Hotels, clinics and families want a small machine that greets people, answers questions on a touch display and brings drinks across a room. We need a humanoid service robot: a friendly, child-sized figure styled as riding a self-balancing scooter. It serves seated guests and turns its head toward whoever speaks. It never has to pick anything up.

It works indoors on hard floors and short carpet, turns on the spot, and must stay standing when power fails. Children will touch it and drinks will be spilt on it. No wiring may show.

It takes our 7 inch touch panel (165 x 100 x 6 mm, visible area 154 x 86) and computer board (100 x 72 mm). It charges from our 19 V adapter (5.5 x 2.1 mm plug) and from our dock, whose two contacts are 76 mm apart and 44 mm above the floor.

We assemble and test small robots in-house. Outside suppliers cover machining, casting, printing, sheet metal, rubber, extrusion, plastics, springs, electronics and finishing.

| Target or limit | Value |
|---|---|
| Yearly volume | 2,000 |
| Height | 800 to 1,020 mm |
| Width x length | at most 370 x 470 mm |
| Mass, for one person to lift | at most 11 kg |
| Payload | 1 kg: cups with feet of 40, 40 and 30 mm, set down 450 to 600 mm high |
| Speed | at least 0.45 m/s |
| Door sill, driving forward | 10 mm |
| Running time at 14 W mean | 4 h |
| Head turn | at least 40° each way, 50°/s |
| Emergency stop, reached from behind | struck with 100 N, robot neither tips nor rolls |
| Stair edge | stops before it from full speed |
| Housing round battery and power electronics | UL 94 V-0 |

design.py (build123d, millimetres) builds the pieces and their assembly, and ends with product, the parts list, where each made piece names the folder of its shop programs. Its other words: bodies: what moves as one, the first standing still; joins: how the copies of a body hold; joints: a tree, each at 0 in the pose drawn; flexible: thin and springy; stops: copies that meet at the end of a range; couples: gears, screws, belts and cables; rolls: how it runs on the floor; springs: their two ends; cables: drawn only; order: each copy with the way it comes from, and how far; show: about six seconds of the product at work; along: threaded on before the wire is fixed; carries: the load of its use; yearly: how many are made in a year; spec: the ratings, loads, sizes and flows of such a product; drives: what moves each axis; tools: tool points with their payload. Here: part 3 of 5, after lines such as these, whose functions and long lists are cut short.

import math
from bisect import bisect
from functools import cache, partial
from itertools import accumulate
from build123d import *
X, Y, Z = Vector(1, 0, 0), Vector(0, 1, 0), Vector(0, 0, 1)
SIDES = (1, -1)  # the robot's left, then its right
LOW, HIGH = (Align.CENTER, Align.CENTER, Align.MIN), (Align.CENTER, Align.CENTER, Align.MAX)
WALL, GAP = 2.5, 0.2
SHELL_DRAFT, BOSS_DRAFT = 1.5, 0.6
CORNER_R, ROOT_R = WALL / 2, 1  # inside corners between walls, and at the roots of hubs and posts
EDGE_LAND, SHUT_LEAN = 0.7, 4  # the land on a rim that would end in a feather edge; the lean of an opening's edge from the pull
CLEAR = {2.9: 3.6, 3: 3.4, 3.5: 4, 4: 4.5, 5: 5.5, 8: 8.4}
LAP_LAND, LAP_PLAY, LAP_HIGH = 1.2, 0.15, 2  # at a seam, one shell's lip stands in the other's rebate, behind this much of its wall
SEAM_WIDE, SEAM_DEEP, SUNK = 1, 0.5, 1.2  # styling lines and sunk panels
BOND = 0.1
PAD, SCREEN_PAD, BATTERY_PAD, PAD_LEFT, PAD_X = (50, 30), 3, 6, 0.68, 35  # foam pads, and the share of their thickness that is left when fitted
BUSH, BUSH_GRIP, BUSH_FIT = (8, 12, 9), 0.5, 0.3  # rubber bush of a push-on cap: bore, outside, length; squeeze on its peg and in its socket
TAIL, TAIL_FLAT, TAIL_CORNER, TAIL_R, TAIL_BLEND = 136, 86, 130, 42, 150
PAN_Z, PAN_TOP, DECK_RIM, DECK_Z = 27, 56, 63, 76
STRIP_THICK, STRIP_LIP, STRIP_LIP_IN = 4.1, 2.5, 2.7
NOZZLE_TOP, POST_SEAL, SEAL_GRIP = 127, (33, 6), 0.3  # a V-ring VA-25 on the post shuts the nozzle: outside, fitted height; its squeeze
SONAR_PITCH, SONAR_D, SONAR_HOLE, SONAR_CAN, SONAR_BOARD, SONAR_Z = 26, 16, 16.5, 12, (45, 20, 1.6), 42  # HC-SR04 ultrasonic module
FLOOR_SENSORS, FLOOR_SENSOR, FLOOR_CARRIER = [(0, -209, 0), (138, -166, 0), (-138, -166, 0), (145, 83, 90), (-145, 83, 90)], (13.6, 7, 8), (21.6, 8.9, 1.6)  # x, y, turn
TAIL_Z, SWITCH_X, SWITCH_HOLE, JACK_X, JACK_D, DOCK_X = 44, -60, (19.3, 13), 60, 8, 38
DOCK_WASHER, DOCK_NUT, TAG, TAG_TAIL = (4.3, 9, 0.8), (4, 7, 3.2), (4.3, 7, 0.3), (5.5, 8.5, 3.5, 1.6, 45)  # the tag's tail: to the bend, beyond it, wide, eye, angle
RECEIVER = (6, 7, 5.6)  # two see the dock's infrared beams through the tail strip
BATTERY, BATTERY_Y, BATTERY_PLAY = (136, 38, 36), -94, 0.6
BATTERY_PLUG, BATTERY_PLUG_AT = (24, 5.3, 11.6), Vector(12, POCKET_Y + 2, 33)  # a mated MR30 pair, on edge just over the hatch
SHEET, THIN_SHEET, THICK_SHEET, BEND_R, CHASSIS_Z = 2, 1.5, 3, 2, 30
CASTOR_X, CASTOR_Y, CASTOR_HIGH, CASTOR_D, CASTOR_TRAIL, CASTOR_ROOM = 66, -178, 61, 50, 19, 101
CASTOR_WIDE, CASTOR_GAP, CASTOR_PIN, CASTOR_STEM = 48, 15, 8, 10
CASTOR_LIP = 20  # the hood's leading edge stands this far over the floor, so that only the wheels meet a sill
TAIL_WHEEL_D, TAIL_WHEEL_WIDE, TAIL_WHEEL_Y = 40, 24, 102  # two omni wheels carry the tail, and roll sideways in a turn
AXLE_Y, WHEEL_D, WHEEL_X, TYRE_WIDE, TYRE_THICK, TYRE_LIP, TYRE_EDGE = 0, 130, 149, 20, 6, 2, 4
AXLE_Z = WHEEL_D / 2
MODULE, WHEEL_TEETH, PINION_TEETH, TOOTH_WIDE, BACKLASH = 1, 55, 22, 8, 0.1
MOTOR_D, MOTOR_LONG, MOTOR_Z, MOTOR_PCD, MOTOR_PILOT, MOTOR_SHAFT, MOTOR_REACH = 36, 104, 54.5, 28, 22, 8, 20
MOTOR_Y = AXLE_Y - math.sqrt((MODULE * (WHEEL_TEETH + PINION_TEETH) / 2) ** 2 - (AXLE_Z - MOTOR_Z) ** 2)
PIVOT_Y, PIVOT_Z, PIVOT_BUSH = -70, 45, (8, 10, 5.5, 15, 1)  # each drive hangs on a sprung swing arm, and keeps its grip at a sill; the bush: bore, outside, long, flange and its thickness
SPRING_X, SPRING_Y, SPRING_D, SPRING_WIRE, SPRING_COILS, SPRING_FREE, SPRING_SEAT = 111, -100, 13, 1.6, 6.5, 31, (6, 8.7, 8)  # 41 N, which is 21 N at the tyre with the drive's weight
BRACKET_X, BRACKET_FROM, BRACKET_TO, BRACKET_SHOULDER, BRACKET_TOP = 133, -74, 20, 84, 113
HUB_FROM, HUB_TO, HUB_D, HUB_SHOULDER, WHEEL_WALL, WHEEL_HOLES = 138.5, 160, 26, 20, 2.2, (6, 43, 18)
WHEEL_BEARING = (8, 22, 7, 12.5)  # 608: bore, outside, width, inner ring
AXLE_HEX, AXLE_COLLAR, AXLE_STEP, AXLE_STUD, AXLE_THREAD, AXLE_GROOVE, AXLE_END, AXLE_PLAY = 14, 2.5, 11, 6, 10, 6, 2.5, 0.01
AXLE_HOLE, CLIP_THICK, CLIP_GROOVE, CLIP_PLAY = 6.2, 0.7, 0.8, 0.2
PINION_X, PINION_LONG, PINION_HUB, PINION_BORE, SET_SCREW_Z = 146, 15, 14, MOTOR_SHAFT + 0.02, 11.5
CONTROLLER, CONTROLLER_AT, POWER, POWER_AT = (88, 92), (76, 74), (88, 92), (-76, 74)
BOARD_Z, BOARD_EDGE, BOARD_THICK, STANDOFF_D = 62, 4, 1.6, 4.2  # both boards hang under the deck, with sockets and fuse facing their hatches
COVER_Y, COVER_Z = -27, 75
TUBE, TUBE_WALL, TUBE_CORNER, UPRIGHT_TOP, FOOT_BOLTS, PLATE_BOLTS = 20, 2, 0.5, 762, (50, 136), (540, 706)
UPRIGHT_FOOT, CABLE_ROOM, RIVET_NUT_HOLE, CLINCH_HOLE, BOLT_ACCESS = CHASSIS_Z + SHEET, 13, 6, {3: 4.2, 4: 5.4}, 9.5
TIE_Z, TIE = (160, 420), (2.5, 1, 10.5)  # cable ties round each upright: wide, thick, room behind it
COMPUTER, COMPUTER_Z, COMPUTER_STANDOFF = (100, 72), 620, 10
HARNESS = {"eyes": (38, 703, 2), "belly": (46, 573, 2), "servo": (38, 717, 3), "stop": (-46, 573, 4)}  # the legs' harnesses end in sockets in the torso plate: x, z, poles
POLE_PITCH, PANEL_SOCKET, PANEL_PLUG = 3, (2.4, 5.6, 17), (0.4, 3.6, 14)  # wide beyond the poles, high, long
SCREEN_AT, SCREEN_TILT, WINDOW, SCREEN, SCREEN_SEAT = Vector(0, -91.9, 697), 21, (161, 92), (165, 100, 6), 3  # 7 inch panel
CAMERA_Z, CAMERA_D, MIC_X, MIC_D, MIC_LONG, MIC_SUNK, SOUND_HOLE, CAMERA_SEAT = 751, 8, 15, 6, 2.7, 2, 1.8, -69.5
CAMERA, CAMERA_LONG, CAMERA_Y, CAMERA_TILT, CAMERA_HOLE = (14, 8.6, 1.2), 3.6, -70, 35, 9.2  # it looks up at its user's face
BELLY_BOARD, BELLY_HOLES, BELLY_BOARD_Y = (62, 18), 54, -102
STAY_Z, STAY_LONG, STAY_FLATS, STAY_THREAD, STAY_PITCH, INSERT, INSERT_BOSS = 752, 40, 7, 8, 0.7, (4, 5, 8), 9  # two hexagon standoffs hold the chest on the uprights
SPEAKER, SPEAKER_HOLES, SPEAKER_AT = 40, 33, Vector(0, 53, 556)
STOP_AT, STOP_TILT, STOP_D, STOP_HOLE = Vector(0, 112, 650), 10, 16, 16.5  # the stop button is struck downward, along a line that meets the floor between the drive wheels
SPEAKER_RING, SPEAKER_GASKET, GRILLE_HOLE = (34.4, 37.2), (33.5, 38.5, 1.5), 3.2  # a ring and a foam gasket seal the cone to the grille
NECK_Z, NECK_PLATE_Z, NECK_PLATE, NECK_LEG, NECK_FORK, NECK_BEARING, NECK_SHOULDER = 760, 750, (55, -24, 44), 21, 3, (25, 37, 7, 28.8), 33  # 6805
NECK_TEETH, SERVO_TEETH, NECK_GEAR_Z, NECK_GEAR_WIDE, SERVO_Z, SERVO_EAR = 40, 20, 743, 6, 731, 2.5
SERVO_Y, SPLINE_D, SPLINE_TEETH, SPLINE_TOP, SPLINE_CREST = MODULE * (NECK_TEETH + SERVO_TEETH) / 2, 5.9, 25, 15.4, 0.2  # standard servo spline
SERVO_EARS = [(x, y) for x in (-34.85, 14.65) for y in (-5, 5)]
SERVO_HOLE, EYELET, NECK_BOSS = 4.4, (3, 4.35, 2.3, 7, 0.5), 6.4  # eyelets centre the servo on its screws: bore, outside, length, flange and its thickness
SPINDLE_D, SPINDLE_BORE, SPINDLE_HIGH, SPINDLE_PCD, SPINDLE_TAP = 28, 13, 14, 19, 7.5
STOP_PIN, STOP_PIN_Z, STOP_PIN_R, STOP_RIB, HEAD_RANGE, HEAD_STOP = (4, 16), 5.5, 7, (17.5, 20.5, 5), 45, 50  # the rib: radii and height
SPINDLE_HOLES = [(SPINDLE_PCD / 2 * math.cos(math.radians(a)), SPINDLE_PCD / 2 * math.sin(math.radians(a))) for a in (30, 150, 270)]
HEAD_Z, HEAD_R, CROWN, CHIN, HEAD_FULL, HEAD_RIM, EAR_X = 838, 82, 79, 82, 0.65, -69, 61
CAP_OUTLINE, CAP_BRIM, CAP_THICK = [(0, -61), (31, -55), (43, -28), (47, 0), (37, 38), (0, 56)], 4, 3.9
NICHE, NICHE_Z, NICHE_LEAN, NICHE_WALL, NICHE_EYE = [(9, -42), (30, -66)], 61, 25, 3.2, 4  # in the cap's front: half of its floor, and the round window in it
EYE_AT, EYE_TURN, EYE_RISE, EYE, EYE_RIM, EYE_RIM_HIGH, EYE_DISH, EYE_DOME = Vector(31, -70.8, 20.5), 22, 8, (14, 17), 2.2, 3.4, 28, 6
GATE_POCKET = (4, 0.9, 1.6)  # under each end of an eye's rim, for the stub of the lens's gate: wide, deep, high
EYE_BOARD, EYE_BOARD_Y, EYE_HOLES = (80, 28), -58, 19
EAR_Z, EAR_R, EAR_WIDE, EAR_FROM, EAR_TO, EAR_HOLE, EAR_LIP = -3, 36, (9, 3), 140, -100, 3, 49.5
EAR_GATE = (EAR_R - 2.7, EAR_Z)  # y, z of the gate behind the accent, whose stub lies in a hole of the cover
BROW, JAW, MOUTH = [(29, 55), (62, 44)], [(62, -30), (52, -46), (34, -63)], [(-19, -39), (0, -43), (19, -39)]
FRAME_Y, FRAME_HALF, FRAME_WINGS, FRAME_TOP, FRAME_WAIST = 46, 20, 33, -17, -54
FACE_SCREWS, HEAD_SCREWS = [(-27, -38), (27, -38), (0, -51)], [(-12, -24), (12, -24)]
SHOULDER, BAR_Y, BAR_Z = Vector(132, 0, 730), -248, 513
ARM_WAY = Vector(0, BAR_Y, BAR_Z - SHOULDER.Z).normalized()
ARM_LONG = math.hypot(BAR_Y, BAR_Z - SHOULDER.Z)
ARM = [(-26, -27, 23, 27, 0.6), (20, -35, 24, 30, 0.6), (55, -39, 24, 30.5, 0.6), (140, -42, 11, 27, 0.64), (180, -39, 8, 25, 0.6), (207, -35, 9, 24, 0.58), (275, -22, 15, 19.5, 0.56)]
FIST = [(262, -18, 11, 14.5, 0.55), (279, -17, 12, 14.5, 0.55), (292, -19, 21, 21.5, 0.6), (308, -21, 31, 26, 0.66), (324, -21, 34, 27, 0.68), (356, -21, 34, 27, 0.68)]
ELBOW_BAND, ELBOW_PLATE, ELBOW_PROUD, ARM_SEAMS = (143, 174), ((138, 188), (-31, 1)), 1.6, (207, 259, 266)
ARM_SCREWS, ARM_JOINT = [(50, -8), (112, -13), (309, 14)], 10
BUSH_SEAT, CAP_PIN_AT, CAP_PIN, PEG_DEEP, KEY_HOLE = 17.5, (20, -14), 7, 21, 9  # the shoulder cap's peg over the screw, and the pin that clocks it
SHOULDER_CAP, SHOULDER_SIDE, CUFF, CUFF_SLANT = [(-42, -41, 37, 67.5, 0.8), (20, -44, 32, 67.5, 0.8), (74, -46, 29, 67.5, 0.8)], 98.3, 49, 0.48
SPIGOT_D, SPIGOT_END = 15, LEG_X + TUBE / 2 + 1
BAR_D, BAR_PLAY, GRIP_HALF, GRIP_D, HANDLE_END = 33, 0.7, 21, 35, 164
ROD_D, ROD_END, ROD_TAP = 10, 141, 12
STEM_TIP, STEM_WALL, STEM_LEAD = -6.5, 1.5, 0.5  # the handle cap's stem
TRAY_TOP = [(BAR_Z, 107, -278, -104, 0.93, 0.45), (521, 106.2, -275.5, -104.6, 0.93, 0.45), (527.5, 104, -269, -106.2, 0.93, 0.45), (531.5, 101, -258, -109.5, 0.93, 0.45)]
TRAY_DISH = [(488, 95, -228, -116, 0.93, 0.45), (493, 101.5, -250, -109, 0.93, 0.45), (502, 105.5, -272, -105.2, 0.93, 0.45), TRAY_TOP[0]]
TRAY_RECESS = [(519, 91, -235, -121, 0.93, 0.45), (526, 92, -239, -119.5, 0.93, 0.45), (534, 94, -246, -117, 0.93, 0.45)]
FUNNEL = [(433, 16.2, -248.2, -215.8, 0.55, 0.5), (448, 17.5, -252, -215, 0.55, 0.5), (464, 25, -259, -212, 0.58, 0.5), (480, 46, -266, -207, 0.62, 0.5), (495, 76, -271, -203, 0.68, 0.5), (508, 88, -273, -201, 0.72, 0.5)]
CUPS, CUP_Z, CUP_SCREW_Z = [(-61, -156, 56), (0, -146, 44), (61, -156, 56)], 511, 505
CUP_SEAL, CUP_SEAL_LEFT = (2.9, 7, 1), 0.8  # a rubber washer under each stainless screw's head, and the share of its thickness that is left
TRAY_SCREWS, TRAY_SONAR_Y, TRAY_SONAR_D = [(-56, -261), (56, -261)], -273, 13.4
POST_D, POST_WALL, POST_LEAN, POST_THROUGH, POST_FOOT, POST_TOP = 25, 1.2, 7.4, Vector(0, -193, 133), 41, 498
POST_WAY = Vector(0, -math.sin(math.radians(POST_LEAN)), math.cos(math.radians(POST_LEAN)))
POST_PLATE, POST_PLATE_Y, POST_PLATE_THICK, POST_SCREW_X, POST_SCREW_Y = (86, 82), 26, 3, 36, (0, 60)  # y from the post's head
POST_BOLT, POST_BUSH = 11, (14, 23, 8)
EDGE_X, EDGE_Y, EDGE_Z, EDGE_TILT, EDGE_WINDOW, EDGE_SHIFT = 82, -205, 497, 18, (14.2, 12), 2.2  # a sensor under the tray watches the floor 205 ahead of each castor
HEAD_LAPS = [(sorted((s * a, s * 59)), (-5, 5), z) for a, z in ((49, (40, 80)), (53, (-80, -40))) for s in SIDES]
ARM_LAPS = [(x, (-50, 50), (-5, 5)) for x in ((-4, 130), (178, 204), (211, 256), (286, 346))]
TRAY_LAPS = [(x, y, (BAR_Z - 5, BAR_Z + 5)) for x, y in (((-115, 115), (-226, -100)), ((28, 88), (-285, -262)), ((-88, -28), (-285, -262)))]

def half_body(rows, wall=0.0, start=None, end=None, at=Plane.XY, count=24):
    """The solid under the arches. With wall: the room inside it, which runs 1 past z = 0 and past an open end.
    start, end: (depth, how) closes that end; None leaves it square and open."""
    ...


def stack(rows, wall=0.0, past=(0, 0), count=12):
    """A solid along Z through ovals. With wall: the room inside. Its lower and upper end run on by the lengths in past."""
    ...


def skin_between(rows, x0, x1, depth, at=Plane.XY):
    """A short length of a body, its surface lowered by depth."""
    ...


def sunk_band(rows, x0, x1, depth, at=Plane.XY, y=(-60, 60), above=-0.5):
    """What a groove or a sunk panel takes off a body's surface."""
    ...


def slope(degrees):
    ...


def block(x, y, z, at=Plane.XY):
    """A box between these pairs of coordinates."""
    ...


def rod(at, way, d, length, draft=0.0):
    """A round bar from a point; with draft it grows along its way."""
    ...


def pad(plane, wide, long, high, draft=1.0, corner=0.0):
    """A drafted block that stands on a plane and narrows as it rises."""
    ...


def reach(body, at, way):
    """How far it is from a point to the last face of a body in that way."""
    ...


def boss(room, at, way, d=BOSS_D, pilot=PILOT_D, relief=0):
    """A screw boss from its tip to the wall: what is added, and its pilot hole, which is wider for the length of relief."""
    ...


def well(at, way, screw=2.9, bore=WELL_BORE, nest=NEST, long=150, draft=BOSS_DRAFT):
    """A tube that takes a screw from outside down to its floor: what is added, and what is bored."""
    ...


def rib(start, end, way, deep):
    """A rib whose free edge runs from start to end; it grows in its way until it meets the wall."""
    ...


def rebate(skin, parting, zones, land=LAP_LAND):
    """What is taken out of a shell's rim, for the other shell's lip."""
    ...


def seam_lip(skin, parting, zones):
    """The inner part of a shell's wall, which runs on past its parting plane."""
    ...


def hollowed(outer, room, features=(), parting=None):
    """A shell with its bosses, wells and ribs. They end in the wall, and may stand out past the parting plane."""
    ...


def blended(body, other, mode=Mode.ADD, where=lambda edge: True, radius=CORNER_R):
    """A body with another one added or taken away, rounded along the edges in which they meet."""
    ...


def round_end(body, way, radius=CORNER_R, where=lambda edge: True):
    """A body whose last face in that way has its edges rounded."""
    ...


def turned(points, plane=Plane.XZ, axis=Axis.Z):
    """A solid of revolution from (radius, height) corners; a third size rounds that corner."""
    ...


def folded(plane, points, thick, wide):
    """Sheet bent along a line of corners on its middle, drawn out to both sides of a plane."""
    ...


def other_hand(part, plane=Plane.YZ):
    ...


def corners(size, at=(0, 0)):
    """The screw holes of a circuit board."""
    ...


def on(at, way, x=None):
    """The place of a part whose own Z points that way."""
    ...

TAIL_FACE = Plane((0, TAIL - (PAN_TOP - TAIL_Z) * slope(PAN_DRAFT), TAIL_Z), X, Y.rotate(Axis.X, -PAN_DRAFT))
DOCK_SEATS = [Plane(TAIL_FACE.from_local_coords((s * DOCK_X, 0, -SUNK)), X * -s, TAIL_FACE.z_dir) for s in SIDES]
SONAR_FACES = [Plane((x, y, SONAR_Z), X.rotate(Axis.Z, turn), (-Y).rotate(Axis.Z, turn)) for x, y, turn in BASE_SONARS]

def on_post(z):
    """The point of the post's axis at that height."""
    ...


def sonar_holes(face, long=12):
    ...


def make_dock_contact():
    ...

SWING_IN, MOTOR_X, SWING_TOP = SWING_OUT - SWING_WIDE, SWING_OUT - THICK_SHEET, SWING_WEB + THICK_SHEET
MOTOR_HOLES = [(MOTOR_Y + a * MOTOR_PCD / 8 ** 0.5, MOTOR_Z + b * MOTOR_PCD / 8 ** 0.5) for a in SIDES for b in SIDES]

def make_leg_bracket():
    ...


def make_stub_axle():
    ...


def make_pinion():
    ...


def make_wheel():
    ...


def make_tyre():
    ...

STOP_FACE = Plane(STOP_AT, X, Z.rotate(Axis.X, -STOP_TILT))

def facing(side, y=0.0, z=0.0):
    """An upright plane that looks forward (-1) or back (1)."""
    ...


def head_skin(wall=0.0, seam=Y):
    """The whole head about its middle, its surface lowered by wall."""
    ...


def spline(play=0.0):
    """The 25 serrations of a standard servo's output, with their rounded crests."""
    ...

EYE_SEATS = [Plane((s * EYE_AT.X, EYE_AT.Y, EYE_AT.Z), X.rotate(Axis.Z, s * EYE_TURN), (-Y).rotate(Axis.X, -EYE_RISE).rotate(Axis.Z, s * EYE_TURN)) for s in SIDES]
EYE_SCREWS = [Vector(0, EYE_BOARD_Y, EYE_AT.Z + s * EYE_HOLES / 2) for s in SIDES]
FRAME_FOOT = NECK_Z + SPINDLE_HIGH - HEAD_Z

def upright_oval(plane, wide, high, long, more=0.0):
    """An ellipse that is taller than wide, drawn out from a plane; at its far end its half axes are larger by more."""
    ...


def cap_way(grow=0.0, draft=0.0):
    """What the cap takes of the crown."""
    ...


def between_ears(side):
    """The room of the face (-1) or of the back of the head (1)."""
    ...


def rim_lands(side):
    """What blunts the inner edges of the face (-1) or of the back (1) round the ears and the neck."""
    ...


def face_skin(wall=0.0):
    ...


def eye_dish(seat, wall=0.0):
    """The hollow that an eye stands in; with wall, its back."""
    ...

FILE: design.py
def make_face_shell():
    room = face_skin(WALL)
    eyes = [([eye_dish(seat, WALL)], [eye_dish(seat), upright_oval(Plane(seat.origin + Y * 9, X, -Y), EYE[0] - 4, EYE[1] - 3, 16)]) for seat in EYE_SEATS]
    bosses = [boss(room, at, -Y) for at in (*EYE_SCREWS, *((x, -FRAME_Y, z) for x, z in FACE_SCREWS))]
    with BuildPart() as seams:
        with BuildSketch(Plane.XZ):
            with BuildLine():
                Line(*BROW)
                ThreePointArc(*JAW)
                mirror(about=Plane.YZ)
                ThreePointArc(*MOUTH)
            trace(line_width=SEAM_WIDE)
        extrude(amount=HEAD_R)
        add(head_skin(SEAM_DEEP), mode=Mode.SUBTRACT)
    steep = [floor for floor in seams.faces().filter_by(GeomType.REVOLUTION) if abs(floor.center().X) > MOUTH[-1][0]]
    hairline = cap_way().cut(head_skin(2 * GAP)).faces().sort_by(Axis.Y)[:2]
    with BuildPart() as face:
        add(hollowed(face_skin(), room, eyes + bosses))
        add(between_ears(-1), mode=Mode.INTERSECT)
        add(cap_way(), mode=Mode.SUBTRACT)
        add([Solid.extrude(wall, -Y * WALL) for wall in hairline], mode=Mode.SUBTRACT)  # a land on the forehead's edge
        add(seams.part, mode=Mode.SUBTRACT)
        add([Solid.extrude(floor, floor.center().normalized() * WALL) for floor in steep], mode=Mode.SUBTRACT)  # the outer walls of brow and jaw lines stand square to the skin
        add(seam_lip(head_skin, facing(-1), HEAD_LAPS))
        add(rim_lands(-1), mode=Mode.SUBTRACT)
    return face.part


def head_rebate(land=LAP_LAND):
    return rebate(partial(head_skin, seam=-Y), facing(1), HEAD_LAPS, land)


def make_head_back():
    with BuildPart() as back:
        add(hollowed(head_skin(0, -Y), [head_skin(WALL, -Y), *head_rebate()], [well((x, FRAME_Y, z), Y, 3, nest=0) for x, z in HEAD_SCREWS]))
        add(between_ears(1), mode=Mode.INTERSECT)
        add([cap_way(), *rim_lands(1)], mode=Mode.SUBTRACT)
    return back.part


def cap_niche(wall=0.0):
    """The hollow in the front of the cap; with wall, its underside."""
    (x0, y0), (x1, y1) = NICHE
    with BuildPart() as niche:
        with BuildSketch(Plane.XY.offset(NICHE_Z - wall)) as floor:
            Polygon((x1, y1), (x0, y0), (-x0, y0), (-x1, y1), align=None)
            fillet(floor.vertices().group_by(Axis.Y)[-1], 5)
            if wall:
                offset(amount=0.6 * wall)
        extrude(amount=CROWN - NICHE_Z + wall, taper=-NICHE_LEAN)
    return niche.part


def make_cap():
    with BuildPart() as brim:  # bonded under the edge of the opening
        add(head_skin(WALL + BOND))
        add(cap_way(CAP_BRIM, 1), mode=Mode.INTERSECT)
    with BuildPart() as cap:
        add(head_skin())
        add(cap_way(0, 1), mode=Mode.INTERSECT)
        add(brim.part)
        add(head_skin(CAP_THICK).cut(cap_niche(NICHE_WALL)), mode=Mode.SUBTRACT)
        add(cap_niche().cut(Pos(0, NICHE[0][1], NICHE_Z - 1) * Solid.make_sphere(NICHE_EYE)), mode=Mode.SUBTRACT)
        under, rim = head_skin(CAP_THICK).shell(), cap_way(CAP_BRIM, 1).shell()
        chamfer([e for e in cap.edges() if max(under.distance_to(e @ 0.5), rim.distance_to(e @ 0.5)) < BOND], EDGE_LAND + GAP)
    return cap.part


def ear_mark(grow=0.0):
    """The tapering C round the left ear, drawn out through the shell."""
    def edge(side):
        for k in range(9):
            turn, wide = math.radians(EAR_FROM + (EAR_TO - EAR_FROM) * k / 8), EAR_WIDE[0] + (EAR_WIDE[1] - EAR_WIDE[0]) * k / 8
            turn += grow / EAR_R * ((k == 0) - (k == 8))
            r = EAR_R + grow if side > 0 else EAR_R - wide - grow
            yield r * math.cos(turn), EAR_Z + r * math.sin(turn)

    outer, inner = list(edge(1)), list(edge(-1))
    with BuildPart() as mark:
        with BuildSketch(Plane.YZ.offset(EAR_X)):
            with BuildLine():
                for points in (outer, inner):
                    Spline(*points)
                for k in (0, -1):
                    Line(outer[k], inner[k])
            make_face()
        extrude(amount=HEAD_R, dir=X)
    return mark.part


def make_left_ear_cover():
    lip = turned([(EAR_X - 2.5, EAR_LIP - 1.4), (HEAD_R, EAR_LIP - 1.8), (HEAD_R, EAR_LIP + 0.2), (EAR_X - 2.5, EAR_LIP - 0.1)], Plane.XY, Axis.X)
    with BuildPart() as ear:
        add(head_skin())
        split(bisect_by=Plane.YZ.offset(EAR_X + BOND), keep=Keep.TOP)
        add(head_skin(WALL), mode=Mode.SUBTRACT)
        add(lip & head_skin(WALL - 0.5))
        add(ear_mark(BOND).cut(head_skin(SUNK)), mode=Mode.SUBTRACT)
        add([rod((EAR_X, *at), X, EAR_HOLE, HEAD_R) for at in ((0, EAR_Z), EAR_GATE)], mode=Mode.SUBTRACT)
    return ear.part


def make_right_ear_cover():
    return other_hand(make_left_ear_cover())


def make_left_ear_accent():
    with BuildPart() as accent:
        add(ear_mark())
        add(head_skin(-0.4), mode=Mode.INTERSECT)
        add(head_skin(SUNK - BOND), mode=Mode.SUBTRACT)
    return accent.part


def make_right_ear_accent():
    return other_hand(make_left_ear_accent())


def make_eye_rim():
    with BuildPart() as rim:
        add(upright_oval(Plane.XY, *(size + EYE_RIM for size in EYE), EYE_RIM_HIGH, -0.5))
        add(upright_oval(Plane.XY, *(size + GAP for size in EYE), EYE_RIM_HIGH, -0.1), mode=Mode.SUBTRACT)
        add(pad(Plane.XY, GATE_POCKET[0], 2 * (EYE[1] + GATE_POCKET[1]), GATE_POCKET[2], 8, 1), mode=Mode.SUBTRACT)
    return rim.part


def eye_dome(wall=0.0):
    wide, high = (size - wall for size in EYE)
    rings = [(1, -bool(wall)), (0.97, 0.35), (0.85, 0.65), (0.6, 0.88), (0.3, 0.975), (0.06, 1)]  # share of the width, and of the height
    return Solid.make_loft([Wire(Edge.make_ellipse(high * k, wide * k, Plane((0, 0, h * (EYE_DOME - wall) if h >= 0 else -0.5), Y, Z))) for k, h in rings])


def make_eye_lens():
    with BuildPart() as lens:
        add(eye_dome())
        add(eye_dome(1.8), mode=Mode.SUBTRACT)
    return lens.part


FRAME_FRONT = [(FRAME_HALF, FRAME_FOOT), (FRAME_HALF, FRAME_WAIST), (FRAME_WINGS, FRAME_WAIST + 10), (FRAME_WINGS, FRAME_TOP)]
FRAME_ACCESS = 9

def make_head_frame():
    y, z = FRAME_Y - THIN_SHEET / 2, FRAME_FOOT + THIN_SHEET / 2
    with BuildPart() as frame:
        add(folded(Plane.YZ, [(-y, FRAME_TOP), (-y, z), (y, z), (y, FRAME_TOP)], THIN_SHEET, 2 * FRAME_HALF))
        with BuildSketch(Plane.XZ.offset(FRAME_Y)):
            Polygon(*FRAME_FRONT[1:], *((-x, z) for x, z in FRAME_FRONT[:0:-1]), align=None)
        extrude(amount=-THIN_SHEET)
        add([rod((x, y, FRAME_FOOT), Z, d, THIN_SHEET) for x, y, d in ((0, 0, SPINDLE_BORE), *((*at, CLEAR[3]) for at in SPINDLE_HOLES))], mode=Mode.SUBTRACT)
        add([rod((x, -FRAME_Y, z), Y, CLEAR[2.9], THIN_SHEET) for x, z in FACE_SCREWS], mode=Mode.SUBTRACT)
        add([rod((x, FRAME_Y, z), -Y, d, THIN_SHEET) for x, z, d in ((*FACE_SCREWS[-1], FRAME_ACCESS), *((*at, CLINCH_HOLE[3]) for at in HEAD_SCREWS))], mode=Mode.SUBTRACT)
    return frame.part


# ---------------------------------------------------------------- arms: x from the shoulder to the fist, y to the front, z away from the split


@cache
def arm_skin(wall=0.0):
    with BuildPart() as skin:
        add(half_body(ARM, wall, (18, "dome"), (5, "flat"), count=30))
        add(half_body(FIST, wall, end=(28, "cap"), count=20))
    return skin.part


@cache
def styled_arm():
    """The arm's skin with its elbow plate, the sunk band in the crook and the lines between its segments."""
    along, across = ELBOW_PLATE
    with BuildPart() as arm:
        add(arm_skin())
        add(skin_between(ARM, along[0] - 2, along[1] + 2, -ELBOW_PROUD) & block(along, across, (0, 40)))
        add(sunk_band(ARM, *ELBOW_BAND, SUNK, y=(across[1] + 3, 60)), mode=Mode.SUBTRACT)
        for x in ARM_SEAMS:
            add(sunk_band(ARM, x, x + SEAM_WIDE, SEAM_DEEP), mode=Mode.SUBTRACT)
    return arm.part


def grip_seat():
    """The round recess in each side of the fist."""
    at = Vector(ARM_LONG, 0, GRIP_HALF)
    return [rod(at - Z * WALL, Z, GRIP_D + 2 * WALL, 12, 2)], [rod(at, Z, GRIP_D + 2 * GAP, 12, 2)]


def arm_rebate(land=LAP_LAND):
    return rebate(arm_skin, Plane.XY, ARM_LAPS, land)


def make_left_inner_arm():
    foot, reach_in = Vector(0, 0, 22), SHOULDER.X - SPIGOT_END
    wells = [well((*at, -ARM_JOINT), Z, long=60) for at in ARM_SCREWS]
    seat_back, seat = grip_seat()
    with BuildPart() as arm:
        add(hollowed(styled_arm(), [blended(arm_skin(WALL), seat_back, Mode.SUBTRACT), *arm_rebate()], [([], seat), *wells], Plane.XY))
        add(rod(Z * reach_in, -Z, SPIGOT_D - 1, reach_in - foot.Z, 1).cut(arm_skin(WALL - 0.5)))
        fillet(arm.edges(Select.NEW), CORNER_R)
        add([round_end(rod(Z * (reach_in - WALL), -Z, SPIGOT_D - 1 - 2 * WALL, reach_in - WALL, 1), Z, ROOT_R / 2), rod(foot, Z, CLEAR[4], reach_in)], mode=Mode.SUBTRACT)
        add(rod((ARM_LONG, 0, 0), Z, ROD_D + GAP, 30), mode=Mode.SUBTRACT)
    return arm.part


def make_right_inner_arm():
    return other_hand(make_left_inner_arm(), Plane.XZ)


def make_right_outer_arm():
    room, floor = arm_skin(WALL), Vector(ARM_LONG, 0, ROD_END - SHOULDER.X)
    sockets = [([rod(at, Z, BUSH[1] + 3.4, deep, 1)], [rod(at + Z * WALL, Z, BUSH[1], deep, BOSS_DRAFT), rod(at, Z, hole, WALL)])
               for at, deep, hole in ((floor, 12, CLEAR[4]), (Z * (BUSH_SEAT - WALL), 18, KEY_HOLE))]
    pin = [rod((*CAP_PIN_AT, PEG_DEEP), Z, CAP_PIN + 3, 12, 1)], [rod((*CAP_PIN_AT, PEG_DEEP), Z, CAP_PIN, 12, BOSS_DRAFT)]
    with BuildPart() as arm:
        add(hollowed(styled_arm(), room, [grip_seat(), *sockets, pin, *(boss(room, (*at, ARM_JOINT), Z) for at in ARM_SCREWS)]))
        add(seam_lip(arm_skin, Plane.XY, ARM_LAPS))
    return arm.part


def make_left_outer_arm():
    return other_hand(make_right_outer_arm(), Plane.XZ)


def shoulder_skin(wall=0.0):
    """z = 0 lies against the torso."""
    return half_body(SHOULDER_CAP, wall, start=(40, "cap"), count=20)


CUFF_FACE = Plane((CUFF, 0, SHOULDER.X - SHOULDER_SIDE), z_dir=(1, 0, CUFF_SLANT))


def make_right_shoulder_cap():
    room, tip = shoulder_skin(WALL), SHOULDER.X - SHOULDER_SIDE + PEG_DEEP
    pegs = [([rod((*at, tip + 0.6), Z, d, 15, BOSS_DRAFT), rod((*at, tip), Z, d - 1.2, 0.6, 45)], [rod((*at, tip), Z, d - 3, reach(room, (*at, tip), Z), -1)])
            for at, d in (((0, 0), BUSH[0] + BUSH_GRIP), (CAP_PIN_AT, CAP_PIN - 2 * GAP))]
    with BuildPart() as cap:
        add(hollowed(shoulder_skin(), room, pegs))
        split(bisect_by=CUFF_FACE, keep=Keep.BOTTOM)
    return cap.part


def make_left_shoulder_cap():
    return other_hand(make_right_shoulder_cap(), Plane.XZ)


HANDLE_HIGH = HANDLE_END - SHOULDER.X - GRIP_HALF


def handle_cap_skin(wall=0.0):
    with BuildPart() as skin:
        add(rod((0, 0, -bool(wall)), Z, GRIP_D - 2 * wall, HANDLE_HIGH - wall + bool(wall), -2))
        fillet(skin.edges().group_by(Axis.Z)[-1], 4 - wall)
    return skin.part


def make_handle_cap():
    t, tip = 2, STEM_TIP
    r = lambda z: (BUSH[0] + BUSH_GRIP) / 2 + (z - tip) * slope(BOSS_DRAFT)
    with BuildPart() as cap:
        add(handle_cap_skin())
        add(handle_cap_skin(t), mode=Mode.SUBTRACT)
        add(turned([(r(tip) - STEM_WALL, tip), (r(tip) - STEM_LEAD, tip), (r(tip + 0.6), tip + 0.6), (r(HANDLE_HIGH - t), HANDLE_HIGH - t), (r(tip) - STEM_WALL - 0.15, HANDLE_HIGH - t)]))
    return cap.part


# ---------------------------------------------------------------- tray, handlebar and post

TRAY_PARTING = Plane.XY.offset(BAR_Z)
TRAY_SONAR_FACE = Plane((0, TRAY_SONAR_Y, BAR_Z), X, -Y)
POST_HEAD = on_post(POST_TOP)
POST_SCREWS = [POST_HEAD + Vector(s * POST_SCREW_X, y) for y in POST_SCREW_Y for s in SIDES]
EDGE_SEATS = [Plane((s * EDGE_X, EDGE_Y, EDGE_Z), X, Z.rotate(Axis.X, -EDGE_TILT)) for s in SIDES]
POST_LONG = (POST_HEAD - on_post(POST_FOOT)).length


def bar_ends(side, wall):
    """The halves of the handlebar's ends that lie above (1) or below (-1) the tray's split."""
    end = SHOULDER.X - GRIP_HALF - BAR_PLAY - wall
    ends = [rod((s * end, BAR_Y, BAR_Z), X * -s, BAR_D - 2 * wall, 18 + wall) for s in SIDES]
    if wall == WALL and side > 0:
        ends = [round_end(e, X * s, 2 * ROOT_R) for e, s in zip(ends, SIDES)]
    half = pad(Plane((0, BAR_Y, BAR_Z - side * bool(wall)), X, Z * side), 2 * end - 0.1, 2 * BAR_D, BAR_D)
    return [e & half for e in ends]


def tray_notches():
    eyes = [rod((s * SONAR_PITCH / 2, TRAY_SONAR_Y, BAR_Z), -Y, TRAY_SONAR_D, 10) for s in SIDES]
    return [*sonar_holes(TRAY_SONAR_FACE, 0), *eyes, *(rod((s * (SHOULDER.X - GRIP_HALF - 5), BAR_Y, BAR_Z), X * s, ROD_D + GAP, 20) for s in SIDES)]


@cache
def tray_top_skin(wall=0.0):
    with BuildPart() as skin:
        add(stack(TRAY_TOP, wall, (bool(wall), -wall), 8))
        add(bar_ends(1, wall))
    return skin.part


def tray_hollows(wall=0.0):
    """The recess and its cup wells; with wall, their undersides."""
    cups = [rod((x, y, CUP_Z - wall), Z, d - 7 + 1.3 * wall, TRAY_RECESS[0][0] - CUP_Z + 0.5, 24) for x, y, d in CUPS]
    recess = round_end(stack(TRAY_RECESS, -wall, (wall, 0), 5), -Z, ROOT_R / 2 if wall else CORNER_R)
    return [recess, *(round_end(cup, -Z, CORNER_R + wall) for cup in cups)]


def sonar_saddle(side):
    """The rib that carries the ultrasonic cans, in the top (1) or the bottom (-1)."""
    return [pad(Plane((0, TRAY_SONAR_Y + 5, BAR_Z), X, Z * side), SONAR_BOARD[0] + 3, 1.4, 45, -BOSS_DRAFT)], []


def tray_rebate(land=LAP_LAND):
    return rebate(tray_top_skin, TRAY_PARTING, TRAY_LAPS, land)


def make_tray_top():
    recess, *cups = tray_hollows(WALL)
    room = blended(tray_top_skin(WALL), blended(recess, cups, radius=ROOT_R), Mode.SUBTRACT)
    wells = [well((x, y, CUP_SCREW_Z), Z, long=CUP_Z - CUP_SCREW_Z) for x, y, _ in CUPS]
    with BuildPart() as top:
        add(hollowed(tray_top_skin(), [room, *tray_rebate()], [(cups, tray_hollows()), sonar_saddle(1), *wells, *(boss(room, (*at, BAR_Z), Z) for at in TRAY_SCREWS)], TRAY_PARTING))
        add(tray_notches(), mode=Mode.SUBTRACT)
    return top.part


@cache
def tray_bottom_skin(wall=0.0):
    with BuildPart() as skin:
        add(stack(TRAY_DISH, wall, (-wall, bool(wall)), 8))
        add(stack(FUNNEL, wall, (bool(wall), 0), 14))
        add(bar_ends(-1, wall))
    return skin.part


def edge_windows(wall=0.0):
    """The openings that the edge sensors look through; with wall, their slanted seats."""
    feet = [Plane((seat.origin.X, EDGE_Y - EDGE_SHIFT, TRAY_DISH[0][0] + wall / 2)) for seat in EDGE_SEATS]
    shafts = [pad(foot, *(size + 2 * wall for size in EDGE_WINDOW), 14, 1 if wall else -BOSS_DRAFT) for foot in feet]
    return [shaft.split(seat, Keep.BOTTOM) for shaft, seat in zip(shafts, EDGE_SEATS)] if wall else shafts


def make_tray_bottom():
    room = tray_bottom_skin(WALL)
    bosses = [boss(room, at, -Z) for at in (*POST_SCREWS, *((x, y, CUP_SCREW_Z) for x, y, _ in CUPS))]
    ribs = [rib((at.X, TRAY_SONAR_Y, POST_TOP - GAP), at - Z * GAP, -Z, 35) for at in POST_SCREWS[2:]]
    with BuildPart() as bottom:
        add(hollowed(tray_bottom_skin(), room, [sonar_saddle(-1), (edge_windows(2), edge_windows()), *bosses, *ribs, *(well((*at, BAR_Z), -Z) for at in TRAY_SCREWS)], -TRAY_PARTING))
        add(seam_lip(tray_bottom_skin, -TRAY_PARTING, TRAY_LAPS))
        add(tray_notches(), mode=Mode.SUBTRACT)
    return bottom.part


def make_handlebar_rod():
    with BuildPart() as bar:
        Cylinder(ROD_D / 2, 2 * ROD_END)
        chamfer(bar.edges().filter_by(GeomType.CIRCLE), 0.5)
        add([rod(Z * s * ROD_END, Z * -s, d, deep) for s in SIDES for d, deep in ((4, ROD_TAP), (3.3, ROD_TAP + 3))], mode=Mode.SUBTRACT)
    return bar.part


def make_post():
    """z along the tube from its foot, y to the rear."""
    with BuildPart() as post:
        Cylinder(POST_D / 2, POST_LONG + POST_D, align=LOW)
        Cylinder(POST_D / 2 - POST_WALL, POST_LONG + POST_D, align=LOW, mode=Mode.SUBTRACT)
        split(bisect_by=Plane(Z * POST_LONG, z_dir=Z.rotate(Axis.X, -POST_LEAN)), keep=Keep.BOTTOM)
        add(rod((0, -POST_D, POST_BOLT), Y, CLEAR[5], 2 * POST_D), mode=Mode.SUBTRACT)
    return post.part


def make_post_plate():
    with BuildPart() as plate:
        with BuildSketch():
            with Locations((0, POST_PLATE_Y)):
                RectangleRounded(*POST_PLATE, 6)
            Circle(POST_D / 2 - POST_WALL, mode=Mode.SUBTRACT)
            with Locations(*[(s * POST_SCREW_X, y) for y in POST_SCREW_Y for s in SIDES]):
                Circle(CLEAR[2.9] / 2, mode=Mode.SUBTRACT)
        extrude(amount=POST_PLATE_THICK)
    return plate.part


# ---------------------------------------------------------------- circuit boards


def bare_board(size, holes, d):
    with BuildPart() as board:
        with BuildSketch():
            Rectangle(*size)
            with Locations(*holes):
                Circle(d / 2, mode=Mode.SUBTRACT)
        extrude(amount=BOARD_THICK)
    return board.part


BOARD_HOLE = 3.2
EYE_BOARD_HOLES, BELLY_BOARD_HOLES = [(0, s * EYE_HOLES / 2) for s in SIDES], [(s * BELLY_HOLES / 2, 0) for s in SIDES]


def make_controller_board():
    return bare_board(CONTROLLER, corners(CONTROLLER), BOARD_HOLE)


def make_power_board():
    return bare_board(POWER, corners(POWER), BOARD_HOLE)


def make_eye_board():
    return bare_board(EYE_BOARD, EYE_BOARD_HOLES, BOARD_HOLE)


def make_belly_board():
    return bare_board(BELLY_BOARD, BELLY_BOARD_HOLES, BOARD_HOLE)


# ---------------------------------------------------------------- standard parts

HEADS = {"TAPPING": {2.9: (5.5, 2.4), 3.5: (6.6, 2.9)}, "ISO7045": {3: (5.6, 2.4)}, "ISO7380": {4: (7.6, 2.2)}, "ISO4762": {5: (8.5, 5)}}


@cache
def make_screw(kind, d, length):
    across, high = HEADS[kind][d]
    r, R = d / 2, across / 2
    tip = [(0.1 * d, -length), (r, 0.8 * d - length)] if kind == "TAPPING" else [(0.39 * d, -length), (r, 0.12 * d - length)]
    crown = {"ISO4762": [(R, high - 0.4), (R - 0.4, high)], "ISO7380": [(R, 0.15 * high), (0.9 * R, 0.4 * high), (0.4 * R, high)]}.get(kind, [(R, 0.5 * high), (0.62 * R, high)])
    with BuildPart() as screw:
        add(turned([(0, -length), *tip, (r, 0), (R, 0), *crown, (0, high)]))
        with BuildSketch(Plane.XY.offset(high)):
            if kind in ("ISO4762", "ISO7380"):
                RegularPolygon({4: 1.25, 5: 2}[d], 6, major_radius=False)
            else:
                Rectangle(d, d / 4)
                Rectangle(d / 4, d)
        extrude(amount=-0.55 * high, mode=Mode.SUBTRACT)
    return screw.part


def make_set_screw():
    with BuildPart() as screw:
        add(turned([(0, -4), (1.15, -4), (1.5, -3.65), (1.5, 0), (0, 0)]))
        with BuildSketch():
            RegularPolygon(0.75, 6, major_radius=False)
        extrude(amount=-1.6, mode=Mode.SUBTRACT)
    return screw.part


@cache
def make_nut(d, flats, high):
    with BuildPart() as nut:
        with BuildSketch():
            RegularPolygon(flats / 2, 6, major_radius=False)
            Circle(d / 2, mode=Mode.SUBTRACT)
        extrude(amount=high)
    return nut.part


def ring(bore, outside, high):
    return turned([(bore / 2, 0), (outside / 2, 0), (outside / 2, high), (bore / 2, high)])


def make_inner_ring(bore, outside, wide, land):
    return ring(bore, land, wide)


def make_outer_ring(bore, outside, wide, land):
    """With the balls and their shields."""
    race = outside / 2 - 1.4
    return turned([(land / 2 + 0.05, 0.3), (race, 0.3), (race, 0), (outside / 2, 0), (outside / 2, wide), (race, wide), (race, wide - 0.3), (land / 2 + 0.05, wide - 0.3)])


def make_e_clip(groove, outside):
    with BuildPart() as clip:
        add(ring(groove, outside, CLIP_THICK))
        add(block((0, outside), (-0.42 * groove, 0.42 * groove), (0, CLIP_THICK)), mode=Mode.SUBTRACT)
    return clip.part


def make_cable_bush():
    return ring(7, SPINDLE_BORE + BUSH_FIT, 8)


def make_post_bush():
    return ring(*POST_BUSH)


def make_cap_bush():
    return ring(BUSH[0], BUSH[1] + BUSH_FIT, BUSH[2])


def make_grommet(bore, hole, outside, flange):
    """The sheet lies from z = 0 up."""
    half = [(bore / 2, -flange), (outside / 2 - 0.6, -flange), (outside / 2, 0.6 - flange), (outside / 2, 0), (hole / 2, 0)]
    return turned([*half, *((r, SHEET - z) for r, z in half[::-1])])


def make_cable_tie():
    wide, thick, room = TIE
    with BuildPart() as tie:
        with BuildSketch():
            with Locations((0, room / 2)):
                RectangleRounded(TUBE + 2 * thick, TUBE + room + 2 * thick, TUBE_CORNER + thick)
                RectangleRounded(TUBE, TUBE + room, TUBE_CORNER, mode=Mode.SUBTRACT)
        extrude(amount=wide / 2, both=True)
        with Locations((0, TUBE / 2 + room + thick + 1.8)):
            Box(5, 3.6, 4.7)  # its ratchet
    return tie.part


def make_standoff(long):
    return ring(3, STANDOFF_D, long)


def make_spring_seat():
    return ring(*SPRING_SEAT)


def make_swing_arm_bush():
    bore, outside, long, flange, thick = PIVOT_BUSH
    return turned([(bore / 2, thick - long), (outside / 2 - 0.45, thick - long), (outside / 2, thick - long + 0.8), (outside / 2, 0), (flange / 2, 0), (flange / 2, thick), (bore / 2, thick)])


def make_post_seal():
    """Its lip bears on z = 0."""
    (outside, high), r = POST_SEAL, (POST_D - SEAL_GRIP) / 2
    return turned([(r, 1.3), (r + 0.8, 1.3), (outside / 2 - 0.9, -SEAL_GRIP), (outside / 2, -SEAL_GRIP), (outside / 2, 0.3), (r + 1.5, 2.3), (outside / 2, 2.3), (outside / 2 - 1, high), (r, high)])


def make_cup_seal():
    return ring(*CUP_SEAL)


def make_dock_washer():
    return ring(*DOCK_WASHER)


TAG_BEND = Location((TAG_TAIL[0], 0, TAG[2] / 2), (0, -TAG_TAIL[4], 0))
TAG_EYE = TAG_TAIL[1] - TAG_TAIL[2] / 2


def make_solder_tag():
    (hole, outside, thick), (bend, _, wide, eye, _) = TAG, TAG_TAIL
    with BuildPart() as tag:
        with BuildSketch():
            Circle(outside / 2)
            Rectangle(bend, wide, align=(Align.MIN, Align.CENTER))
            Circle(hole / 2, mode=Mode.SUBTRACT)
        extrude(amount=thick)
        add(rod(TAG_BEND.position - Y * wide / 2, Y, thick, wide))
        with BuildSketch(Plane(TAG_BEND)):
            Rectangle(TAG_EYE, wide, align=(Align.MIN, Align.CENTER))
            with Locations((TAG_EYE, 0)):
                Circle(wide / 2)
                Circle(eye / 2, mode=Mode.SUBTRACT)
        extrude(amount=thick / 2, both=True)
    return tag.part


def make_insert():
    bore, outside, long = INSERT
    return turned([(bore / 2, -long), (outside / 2, -long), (outside / 2, 0), (bore / 2, 0)])


def make_chest_stay():
    r, undercut = INSERT[0] / 2, 1.5 * STAY_PITCH
    with BuildPart() as stay:
        Cylinder(0.59 * STAY_FLATS, STAY_LONG, align=LOW)
        chamfer(stay.edges().filter_by(GeomType.CIRCLE), 0.08 * STAY_FLATS)
        with BuildSketch():
            RegularPolygon(STAY_FLATS / 2, 6, major_radius=False, rotation=30)
        extrude(amount=STAY_LONG, mode=Mode.INTERSECT)
        with Locations((0, 0, STAY_LONG)):
            Cylinder(r, STAY_THREAD, align=HIGH, mode=Mode.SUBTRACT)
        Cylinder(r - 0.65 * STAY_PITCH, undercut, align=HIGH)
        with Locations((0, 0, -undercut)):
            Cylinder(r, STAY_THREAD - undercut, align=HIGH)
        chamfer(stay.edges().group_by(Axis.Z)[0], 0.6 * STAY_PITCH)
    return stay.part


def make_eyelet():
    bore, outside, long, flange, thick = EYELET
    return turned([(bore / 2, -thick), (flange / 2, -thick), (flange / 2, 0), (outside / 2, 0), (outside / 2, long), (bore / 2, long)])


def make_stud():
    return turned([(0, 0), (2, 0), (2, 14.52), (1.55, 15), (0, 15)])


def make_clinch_nut(d):
    shank, (r, high) = CLINCH_HOLE[d] / 2, {3: (3.15, 1.5), 4: (3.95, 2)}[d]
    return turned([(d / 2, -0.9), (shank, -0.9), (shank, 0), (r, 0), (r, high), (d / 2, high)])


def make_rivet_nut():
    return turned([(2, -10), (2.95, -10), (2.95, 0), (4.5, 0), (4.5, 1), (2.35, 1), (2.35, -5.5), (2, -5.5)])


def make_stop_pin():
    with BuildPart() as pin:
        Cylinder(STOP_PIN[0] / 2, STOP_PIN[1], align=LOW)
        chamfer(pin.edges().filter_by(GeomType.CIRCLE), 0.4)
    return pin.part


def make_main_switch():
    with BuildPart() as switch:
        Box(21, 15, 2, align=LOW)
        Box(19, 12.7, 11, align=HIGH)
        Box(7.8, 4.8, 17.1, align=HIGH)
        with BuildSketch(Plane.XZ):
            Polygon((-8.3, 2), (8.3, 2), (8.3, 5.1), (0, 3.1), (-8.3, 3.1), align=None)  # rocker
        extrude(amount=5, both=True)
        with BuildSketch(Plane.XZ):
            Polygon((-10.1, -WALL), (10.1, -WALL), (9.5, -8), (-9.5, -8), align=None)  # its catches
        extrude(amount=3, both=True)
    return switch.part


def make_charging_socket():
    return turned([(0, -13), (3.25, -13), (3.25, -8), (JACK_D / 2, -8), (JACK_D / 2, 0), (5, 0), (5, 2), (2.8, 2), (2.8, -7), (1, -7), (1, 1), (0, 1)])


# ---------------------------------------------------------------- bought units

GEARBOX_HOLES, GEARBOX_TAP, SHAFT_FLAT = [(y - MOTOR_Y, z - MOTOR_Z) for y, z in MOTOR_HOLES], 7, 3


def make_gear_motor():
    r, can = MOTOR_D / 2, 14 - MOTOR_LONG
    with BuildPart() as motor:
        add(turned([(0, -MOTOR_LONG), (16.1, -MOTOR_LONG), (16.1, can), (r - 1, can), (r - 0.1, can + 1), (r - 0.1, -33), (r, -33), (r, 0), (MOTOR_PILOT / 2, 0), (MOTOR_PILOT / 2, 2.5),
                    (MOTOR_SHAFT / 2 + 0.1, 2.5), (MOTOR_SHAFT / 2 + 0.1, -GEARBOX_TAP), (0, -GEARBOX_TAP)]))
        add(block((-7.5, 7.5), (-9.7, -4.7), (-MOTOR_LONG - 4.5, -MOTOR_LONG)))  # six-way plug of motor and encoder
        add([rod((*at, 0), -Z, 3, GEARBOX_TAP) for at in GEARBOX_HOLES], mode=Mode.SUBTRACT)
    return motor.part


def make_motor_shaft():
    with BuildPart() as shaft:
        add(rod(Z * MOTOR_REACH, -Z, MOTOR_SHAFT, MOTOR_REACH + GEARBOX_TAP))
        chamfer(shaft.edges().group_by(Axis.Z)[-1], 0.4)
        add(block((SHAFT_FLAT, MOTOR_SHAFT), (-5, 5), (MOTOR_REACH - 15, MOTOR_REACH)), mode=Mode.SUBTRACT)
    return shaft.part


CASTOR_AXLE = Vector(CASTOR_TRAIL, 0, CASTOR_D / 2 - CASTOR_HIGH)


def make_castor_stem():
    r = CASTOR_PIN / 2
    with BuildPart() as stem:
        add(turned([(0, -25.5), (r, -25.5), (r, CASTOR_STEM - 0.8), (r - 0.8, CASTOR_STEM), (0, CASTOR_STEM)]))
        with BuildSketch():
            RegularPolygon(6.4, 6, major_radius=False)
        extrude(amount=-3)
    return stem.part


def make_castor_hood():
    half, gap = CASTOR_WIDE / 2 - 0.5, CASTOR_GAP / 2
    with BuildPart() as hood:
        add(rod(CASTOR_AXLE - Y * half, Y, CASTOR_D + 6, 2 * half))
        split(bisect_by=Plane(CASTOR_AXLE, z_dir=Z.rotate(Axis.Y, -35)), keep=Keep.TOP)
        split(bisect_by=Plane.XY.offset(CASTOR_LIP - CASTOR_HIGH), keep=Keep.TOP)
        add([rod(Z * -3.2, -Z, CASTOR_GAP + 3, CASTOR_D / 2), rod(CASTOR_AXLE - Y * gap, Y, 0.6 * CASTOR_D, CASTOR_GAP)])
        add([rod(CASTOR_AXLE + Y * s * gap, Y * s, CASTOR_D + 2, half) for s in SIDES], mode=Mode.SUBTRACT)
        add([rod(Z * -3.2, -Z, CASTOR_PIN + GAP, 22.5), rod(CASTOR_AXLE - Y * gap, Y, 6.2, CASTOR_GAP)], mode=Mode.SUBTRACT)
    return hood.part


def make_castor_wheels():
    inner = CASTOR_GAP / 2 + 0.3
    with BuildPart() as wheels:
        add([rod(CASTOR_AXLE + Y * s * inner, Y * s, CASTOR_D, CASTOR_WIDE / 2 - inner) for s in SIDES])
        fillet(wheels.edges().filter_by(GeomType.CIRCLE), 2.5)
        add(rod(CASTOR_AXLE - Y * 10, Y, 6, 20))
    return wheels.part


OMNI_ROLLERS, OMNI_PITCH_R, OMNI_LONG = 4, 14.5, 16  # in each of its two rows


def make_tail_wheel():
    r, half = TAIL_WHEEL_D / 2, OMNI_LONG / 2
    end = math.sqrt(r * r - half * half) - OMNI_PITCH_R
    spots = [Rot(0, 0, 180 * k / OMNI_ROLLERS) * Pos(OMNI_PITCH_R, 0, TAIL_WHEEL_WIDE * (0.25 + k % 2 / 2)) for k in range(2 * OMNI_ROLLERS)]
    with BuildPart() as roller:
        with BuildSketch():
            with BuildLine():
                ThreePointArc((end, -half), (r - OMNI_PITCH_R, 0), (end, half))
                Polyline((end, half), (1, half), (1, half + 1), (0, half + 1), (0, -half - 1), (1, -half - 1), (1, -half), (end, -half))
            make_face()
        revolve(axis=Axis.Y)
    with BuildPart() as wheel:
        add(ring(WHEEL_BEARING[0] + GAP, TAIL_WHEEL_D - 3, TAIL_WHEEL_WIDE))
        with Locations(*spots):
            Box(TAIL_WHEEL_WIDE / 2 - 0.6, OMNI_LONG + 0.6, TAIL_WHEEL_WIDE / 2, mode=Mode.SUBTRACT)
            add(roller.part)
    return wheel.part


def make_servo():
    with BuildPart() as case:
        add([block((-30.3, 10.1), (-10, 10), (-26.7, 10)), block((-37.35, 17.15), (-10, 10), (0, SERVO_EAR)), rod(Z * 10, Z, 13, 1.6)])
        add([rod(Z * 9.6, Z, SPLINE_D + 0.4, 2), *(rod((*at, 0), Z, SERVO_HOLE, SERVO_EAR) for at in SERVO_EARS)], mode=Mode.SUBTRACT)
    return case.part


def make_servo_output():
    with BuildPart() as output:
        extrude(Pos(0, 0, 9.6) * spline(), amount=SPLINE_TOP - 9.6, dir=Z)
        add(rod(Z * SPLINE_TOP, -Z, 3, 4.8), mode=Mode.SUBTRACT)
    return output.part


def make_battery():
    with BuildPart() as battery:
        Box(*BATTERY, align=LOW)
        fillet(battery.edges().filter_by(Axis.X), 8)
    return battery.part


def make_battery_plug():
    with BuildPart() as plug:
        Box(*BATTERY_PLUG)
        fillet(plug.edges().filter_by(Axis.X).group_by(Axis.Z)[-1], 2)
    return plug.part


def make_panel_socket(poles):
    """The sheet lies from z = 0 up, between its flange and its two barbs."""
    more, high, long = PANEL_SOCKET
    half = (poles * POLE_PITCH + more) / 2
    with BuildPart() as socket:
        Box(2 * half, high, long)
        Box(2 * half + 4, high, 1.5, align=HIGH)
        with BuildSketch(Plane.XZ):
            Polygon((-half - 0.7, SHEET), (half + 0.7, SHEET), (half, SHEET + 4), (-half, SHEET + 4), align=None)
        extrude(amount=high / 4, both=True)
        with Locations((0, 0, long / 2)):
            Box(poles * POLE_PITCH + PANEL_PLUG[0] + BOND, PANEL_PLUG[1] + BOND, PANEL_PLUG[2], mode=Mode.SUBTRACT)
        with BuildSketch(Plane.YZ):
            Polygon((high / 2, long / 2), (high / 2, long / 2 - 2), (high / 2 + 0.7, long / 2 - 2), align=None)  # the ramp for the plug's latch
        extrude(amount=1, both=True)
    return socket.part


def make_panel_plug(poles):
    """The socket's mouth lies at z = 0."""
    (more, high, long), top = PANEL_PLUG, PANEL_SOCKET[1] / 2
    with BuildPart() as plug:
        Box(poles * POLE_PITCH + more, high, long)
        with BuildSketch(Plane.YZ):
            Polygon((top + 0.1, -2), (top + 0.1, -2.8), (top + 1.6, -4), (top + 1.6, long / 2), (high / 2, long / 2), (high / 2, 5), (top + 0.8, 5), (top + 0.8, -2), align=None)  # latch
        extrude(amount=2, both=True)
    return plug.part


def make_foam_pad(thick):
    with BuildPart() as foam:
        Box(*PAD, thick, align=LOW)
    return foam.part


def make_ultrasonic_module():
    """z = 0 is the face of its two cans."""
    with BuildPart() as sonar:
        with Locations((0, 0, -SONAR_CAN)):
            Box(*SONAR_BOARD, align=HIGH)
            Box(32, 10, SONAR_BOARD[2] + 2, align=HIGH)
        with Locations(*[(s * SONAR_PITCH / 2, 0) for s in SIDES]):
            Cylinder(SONAR_D / 2, SONAR_CAN, align=HIGH)
            Cylinder(SONAR_D / 2 - 1.8, 1.2, align=HIGH, mode=Mode.SUBTRACT)
    return sonar.part


def make_floor_sensor():
    with BuildPart() as sensor:
        Box(*FLOOR_CARRIER, align=LOW)
        Box(*FLOOR_SENSOR, align=HIGH)
    return sensor.part


def make_dock_receiver():
    with BuildPart() as receiver:
        Box(*RECEIVER, align=HIGH)
    return receiver.part


def make_screen():
    with BuildPart() as screen:
        Box(*SCREEN, align=HIGH)
    return screen.part


def make_computer():
    with BuildPart() as computer:
        add(bare_board(COMPUTER, corners(COMPUTER), BOARD_HOLE))
        with Locations((0, 0, BOARD_THICK)):
            with Locations((0, 0)):
                Box(28, 28, 7, align=LOW)  # processor under its heat sink
            with GridLocations(18, COMPUTER[1] - 10, 4, 2):
                Box(14, 6, 6, align=LOW)  # plugs
    return computer.part


def make_camera():
    with BuildPart() as camera:
        Box(*CAMERA, align=HIGH)
        Cylinder(CAMERA_D / 2, CAMERA_LONG, align=LOW)
    return camera.part


def make_microphone():
    with BuildPart() as microphone:
        Cylinder(MIC_D / 2, MIC_LONG, align=HIGH)
    return microphone.part


SPEAKER_FLANGE = 0.8


def make_speaker():
    with BuildPart() as speaker:
        with BuildSketch():
            RectangleRounded(SPEAKER, SPEAKER, 3.5)
            with GridLocations(SPEAKER_HOLES, SPEAKER_HOLES, 2, 2):
                Circle(BOARD_HOLE / 2, mode=Mode.SUBTRACT)
        extrude(amount=-SPEAKER_FLANGE)
        add(turned([(0, -18), (15, -18), (15, -9), (16.5, -8), (18, 0), (0, 0)]))
        add(turned([(0, 0), (0, -3.5), (5, -5), (16, 0)]), mode=Mode.SUBTRACT)
    return speaker.part


def make_speaker_gasket():
    return ring(*SPEAKER_GASKET)

def make_stop_button():
    return turned([(0, -9.5), (STOP_D / 2, -9.5), (STOP_D / 2, 0), (10, 0), (10, 5), (6.5, 5), (6.5, 13), (14, 13), (15, 14), (15, 20), (13, 25), (8, 27), (0, 27)])


def make_stop_button_nut():
    return ring(STOP_D, 20, 4)


def make_stop_contacts():
    with BuildPart() as contacts:
        add([block((-10, 10), (-10, 10), (-15.5, -9.5)), block((-8.7, 8.7), (-8.9, 8.9), (-28, -15.5))])
        add([block((s * 3, s * 5.8), (-0.25, 0.25), (-34, -28)) for s in SIDES])
    return contacts.part


# ---------------------------------------------------------------- places

TO_MOTOR = Vector(0, MOTOR_Y - AXLE_Y, MOTOR_Z - AXLE_Z).normalized()
AXLES = [on((0, AXLE_Y, AXLE_Z), X * s, Y * s) for s in SIDES]
PIVOTS, TAIL_AXLES = ([on((s * BRACKET_X, *at), X * -s, Y * -s) for s in SIDES] for at in ((PIVOT_Y, PIVOT_Z), (TAIL_WHEEL_Y, TAIL_WHEEL_D / 2)))
COVERS = [on((0, COVER_Y, COVER_Z), X * s, Y * s) for s in SIDES]
WHEELS = [on((0, AXLE_Y, AXLE_Z), X * s, TO_MOTOR) for s in SIDES]
MOTORS = [on((s * MOTOR_X, MOTOR_Y, MOTOR_Z), X * s, Y * s) for s in SIDES]
SET_SCREW_WAY = TO_MOTOR.rotate(Axis.X, 180 / PINION_TEETH)
SHAFTS = [on((s * MOTOR_X, MOTOR_Y, MOTOR_Z), X * s, SET_SCREW_WAY) for s in SIDES]
PINIONS = [at * Pos(0, 0, PINION_X - MOTOR_X) * Rot(180, 0, 0) for at in SHAFTS]
WHEEL_BEARINGS = [at * Pos(0, 0, z) for at in AXLES for z in (HUB_FROM, HUB_TO - WHEEL_BEARING[2])]
CASTORS = [on((s * CASTOR_X, CASTOR_Y, CASTOR_HIGH), Z, Y) for s in SIDES]
POST = on(on_post(POST_FOOT), POST_WAY, X)
SONARS = [face.location for face in (*SONAR_FACES, TRAY_SONAR_FACE)]
JACK = TAIL_FACE.location * Pos(JACK_X, 0, 0)
BEHIND_WALL = Pos(0, 0, -WALL) * Rot(180, 0, 0)
DOCK_BACKS = [seat.offset(SUNK).location * BEHIND_WALL for seat in DOCK_SEATS]
DOCK_TAGS = [at * Pos(0, 0, DOCK_WASHER[2] + DOCK_NUT[2]) for at in DOCK_BACKS]  # between two nuts, so that no plastic lies in the joint
PANEL_SOCKETS = {name: Plane((x, TUBE / 2, z), X, Y) for name, (x, z, _) in HARNESS.items()}
PANEL_PLUGS = {name: at.offset(PANEL_SOCKET[2] / 2) for name, at in PANEL_SOCKETS.items()}
LIGHTS = ("eyes", "belly")
RECEIVERS = [Plane((s * DOCK_X, TAIL - STRIP_THICK, (PAN_TOP + DECK_RIM) / 2), X, Y) for s in SIDES]
CONTROLLER_BACK, POWER_BACK = (Plane((*at, BOARD_Z), -X, -Z) for at in (CONTROLLER_AT, POWER_AT))
COMPUTER_Y = TUBE / 2 + COMPUTER_STANDOFF
HEAD, NECK = Pos(0, 0, HEAD_Z), Pos(0, 0, NECK_Z)
SERVO_TURN = Rot(0, 0, 180 / SERVO_TEETH)
SERVO = Pos(0, SERVO_Y, SERVO_Z)
OUTER_ARMS, INNER_ARMS = ([on((s * SHOULDER.X, 0, SHOULDER.Z), X * s * way, ARM_WAY) for s in SIDES] for way in SIDES)
SHOULDERS = [on((s * SHOULDER_SIDE, 0, SHOULDER.Z), X * s, ARM_WAY) for s in SIDES]
STOP_BUTTON = STOP_FACE.location

if __name__ == "__main__":
    tapping, short_tapping = make_screw("TAPPING", 2.9, 9.5), make_screw("TAPPING", 2.9, 8)
    m3, m4, m5 = make_screw("ISO7045", 3, 6), make_screw("ISO7380", 4, 8), make_screw("ISO4762", 5, 12)
    lock_nut, small_lock_nut, stud, cable_tie, cap_bush, sonar = make_nut(5, 8, 6.2), make_nut(4, 7, 5), make_stud(), make_cable_tie(), make_cap_bush(), make_ultrasonic_module()
    gear_motor, motor_shaft, pinion, set_screw, stub_axle = make_gear_motor(), make_motor_shaft(), make_pinion(), make_set_screw(), make_stub_axle()
    wheel, tyre, inner_ring, outer_ring = make_wheel(), make_tyre(), make_inner_ring(*WHEEL_BEARING), make_outer_ring(*WHEEL_BEARING)
    axle_clip, axle_nut, dock_contact, floor_sensor = make_e_clip(AXLE_GROOVE, 12), make_nut(AXLE_STUD, 10, 5.2), make_dock_contact(), make_floor_sensor()
    castor_stem, castor_hood, castor_wheels, leg_bracket = make_castor_stem(), make_castor_hood(), make_castor_wheels(), make_leg_bracket()
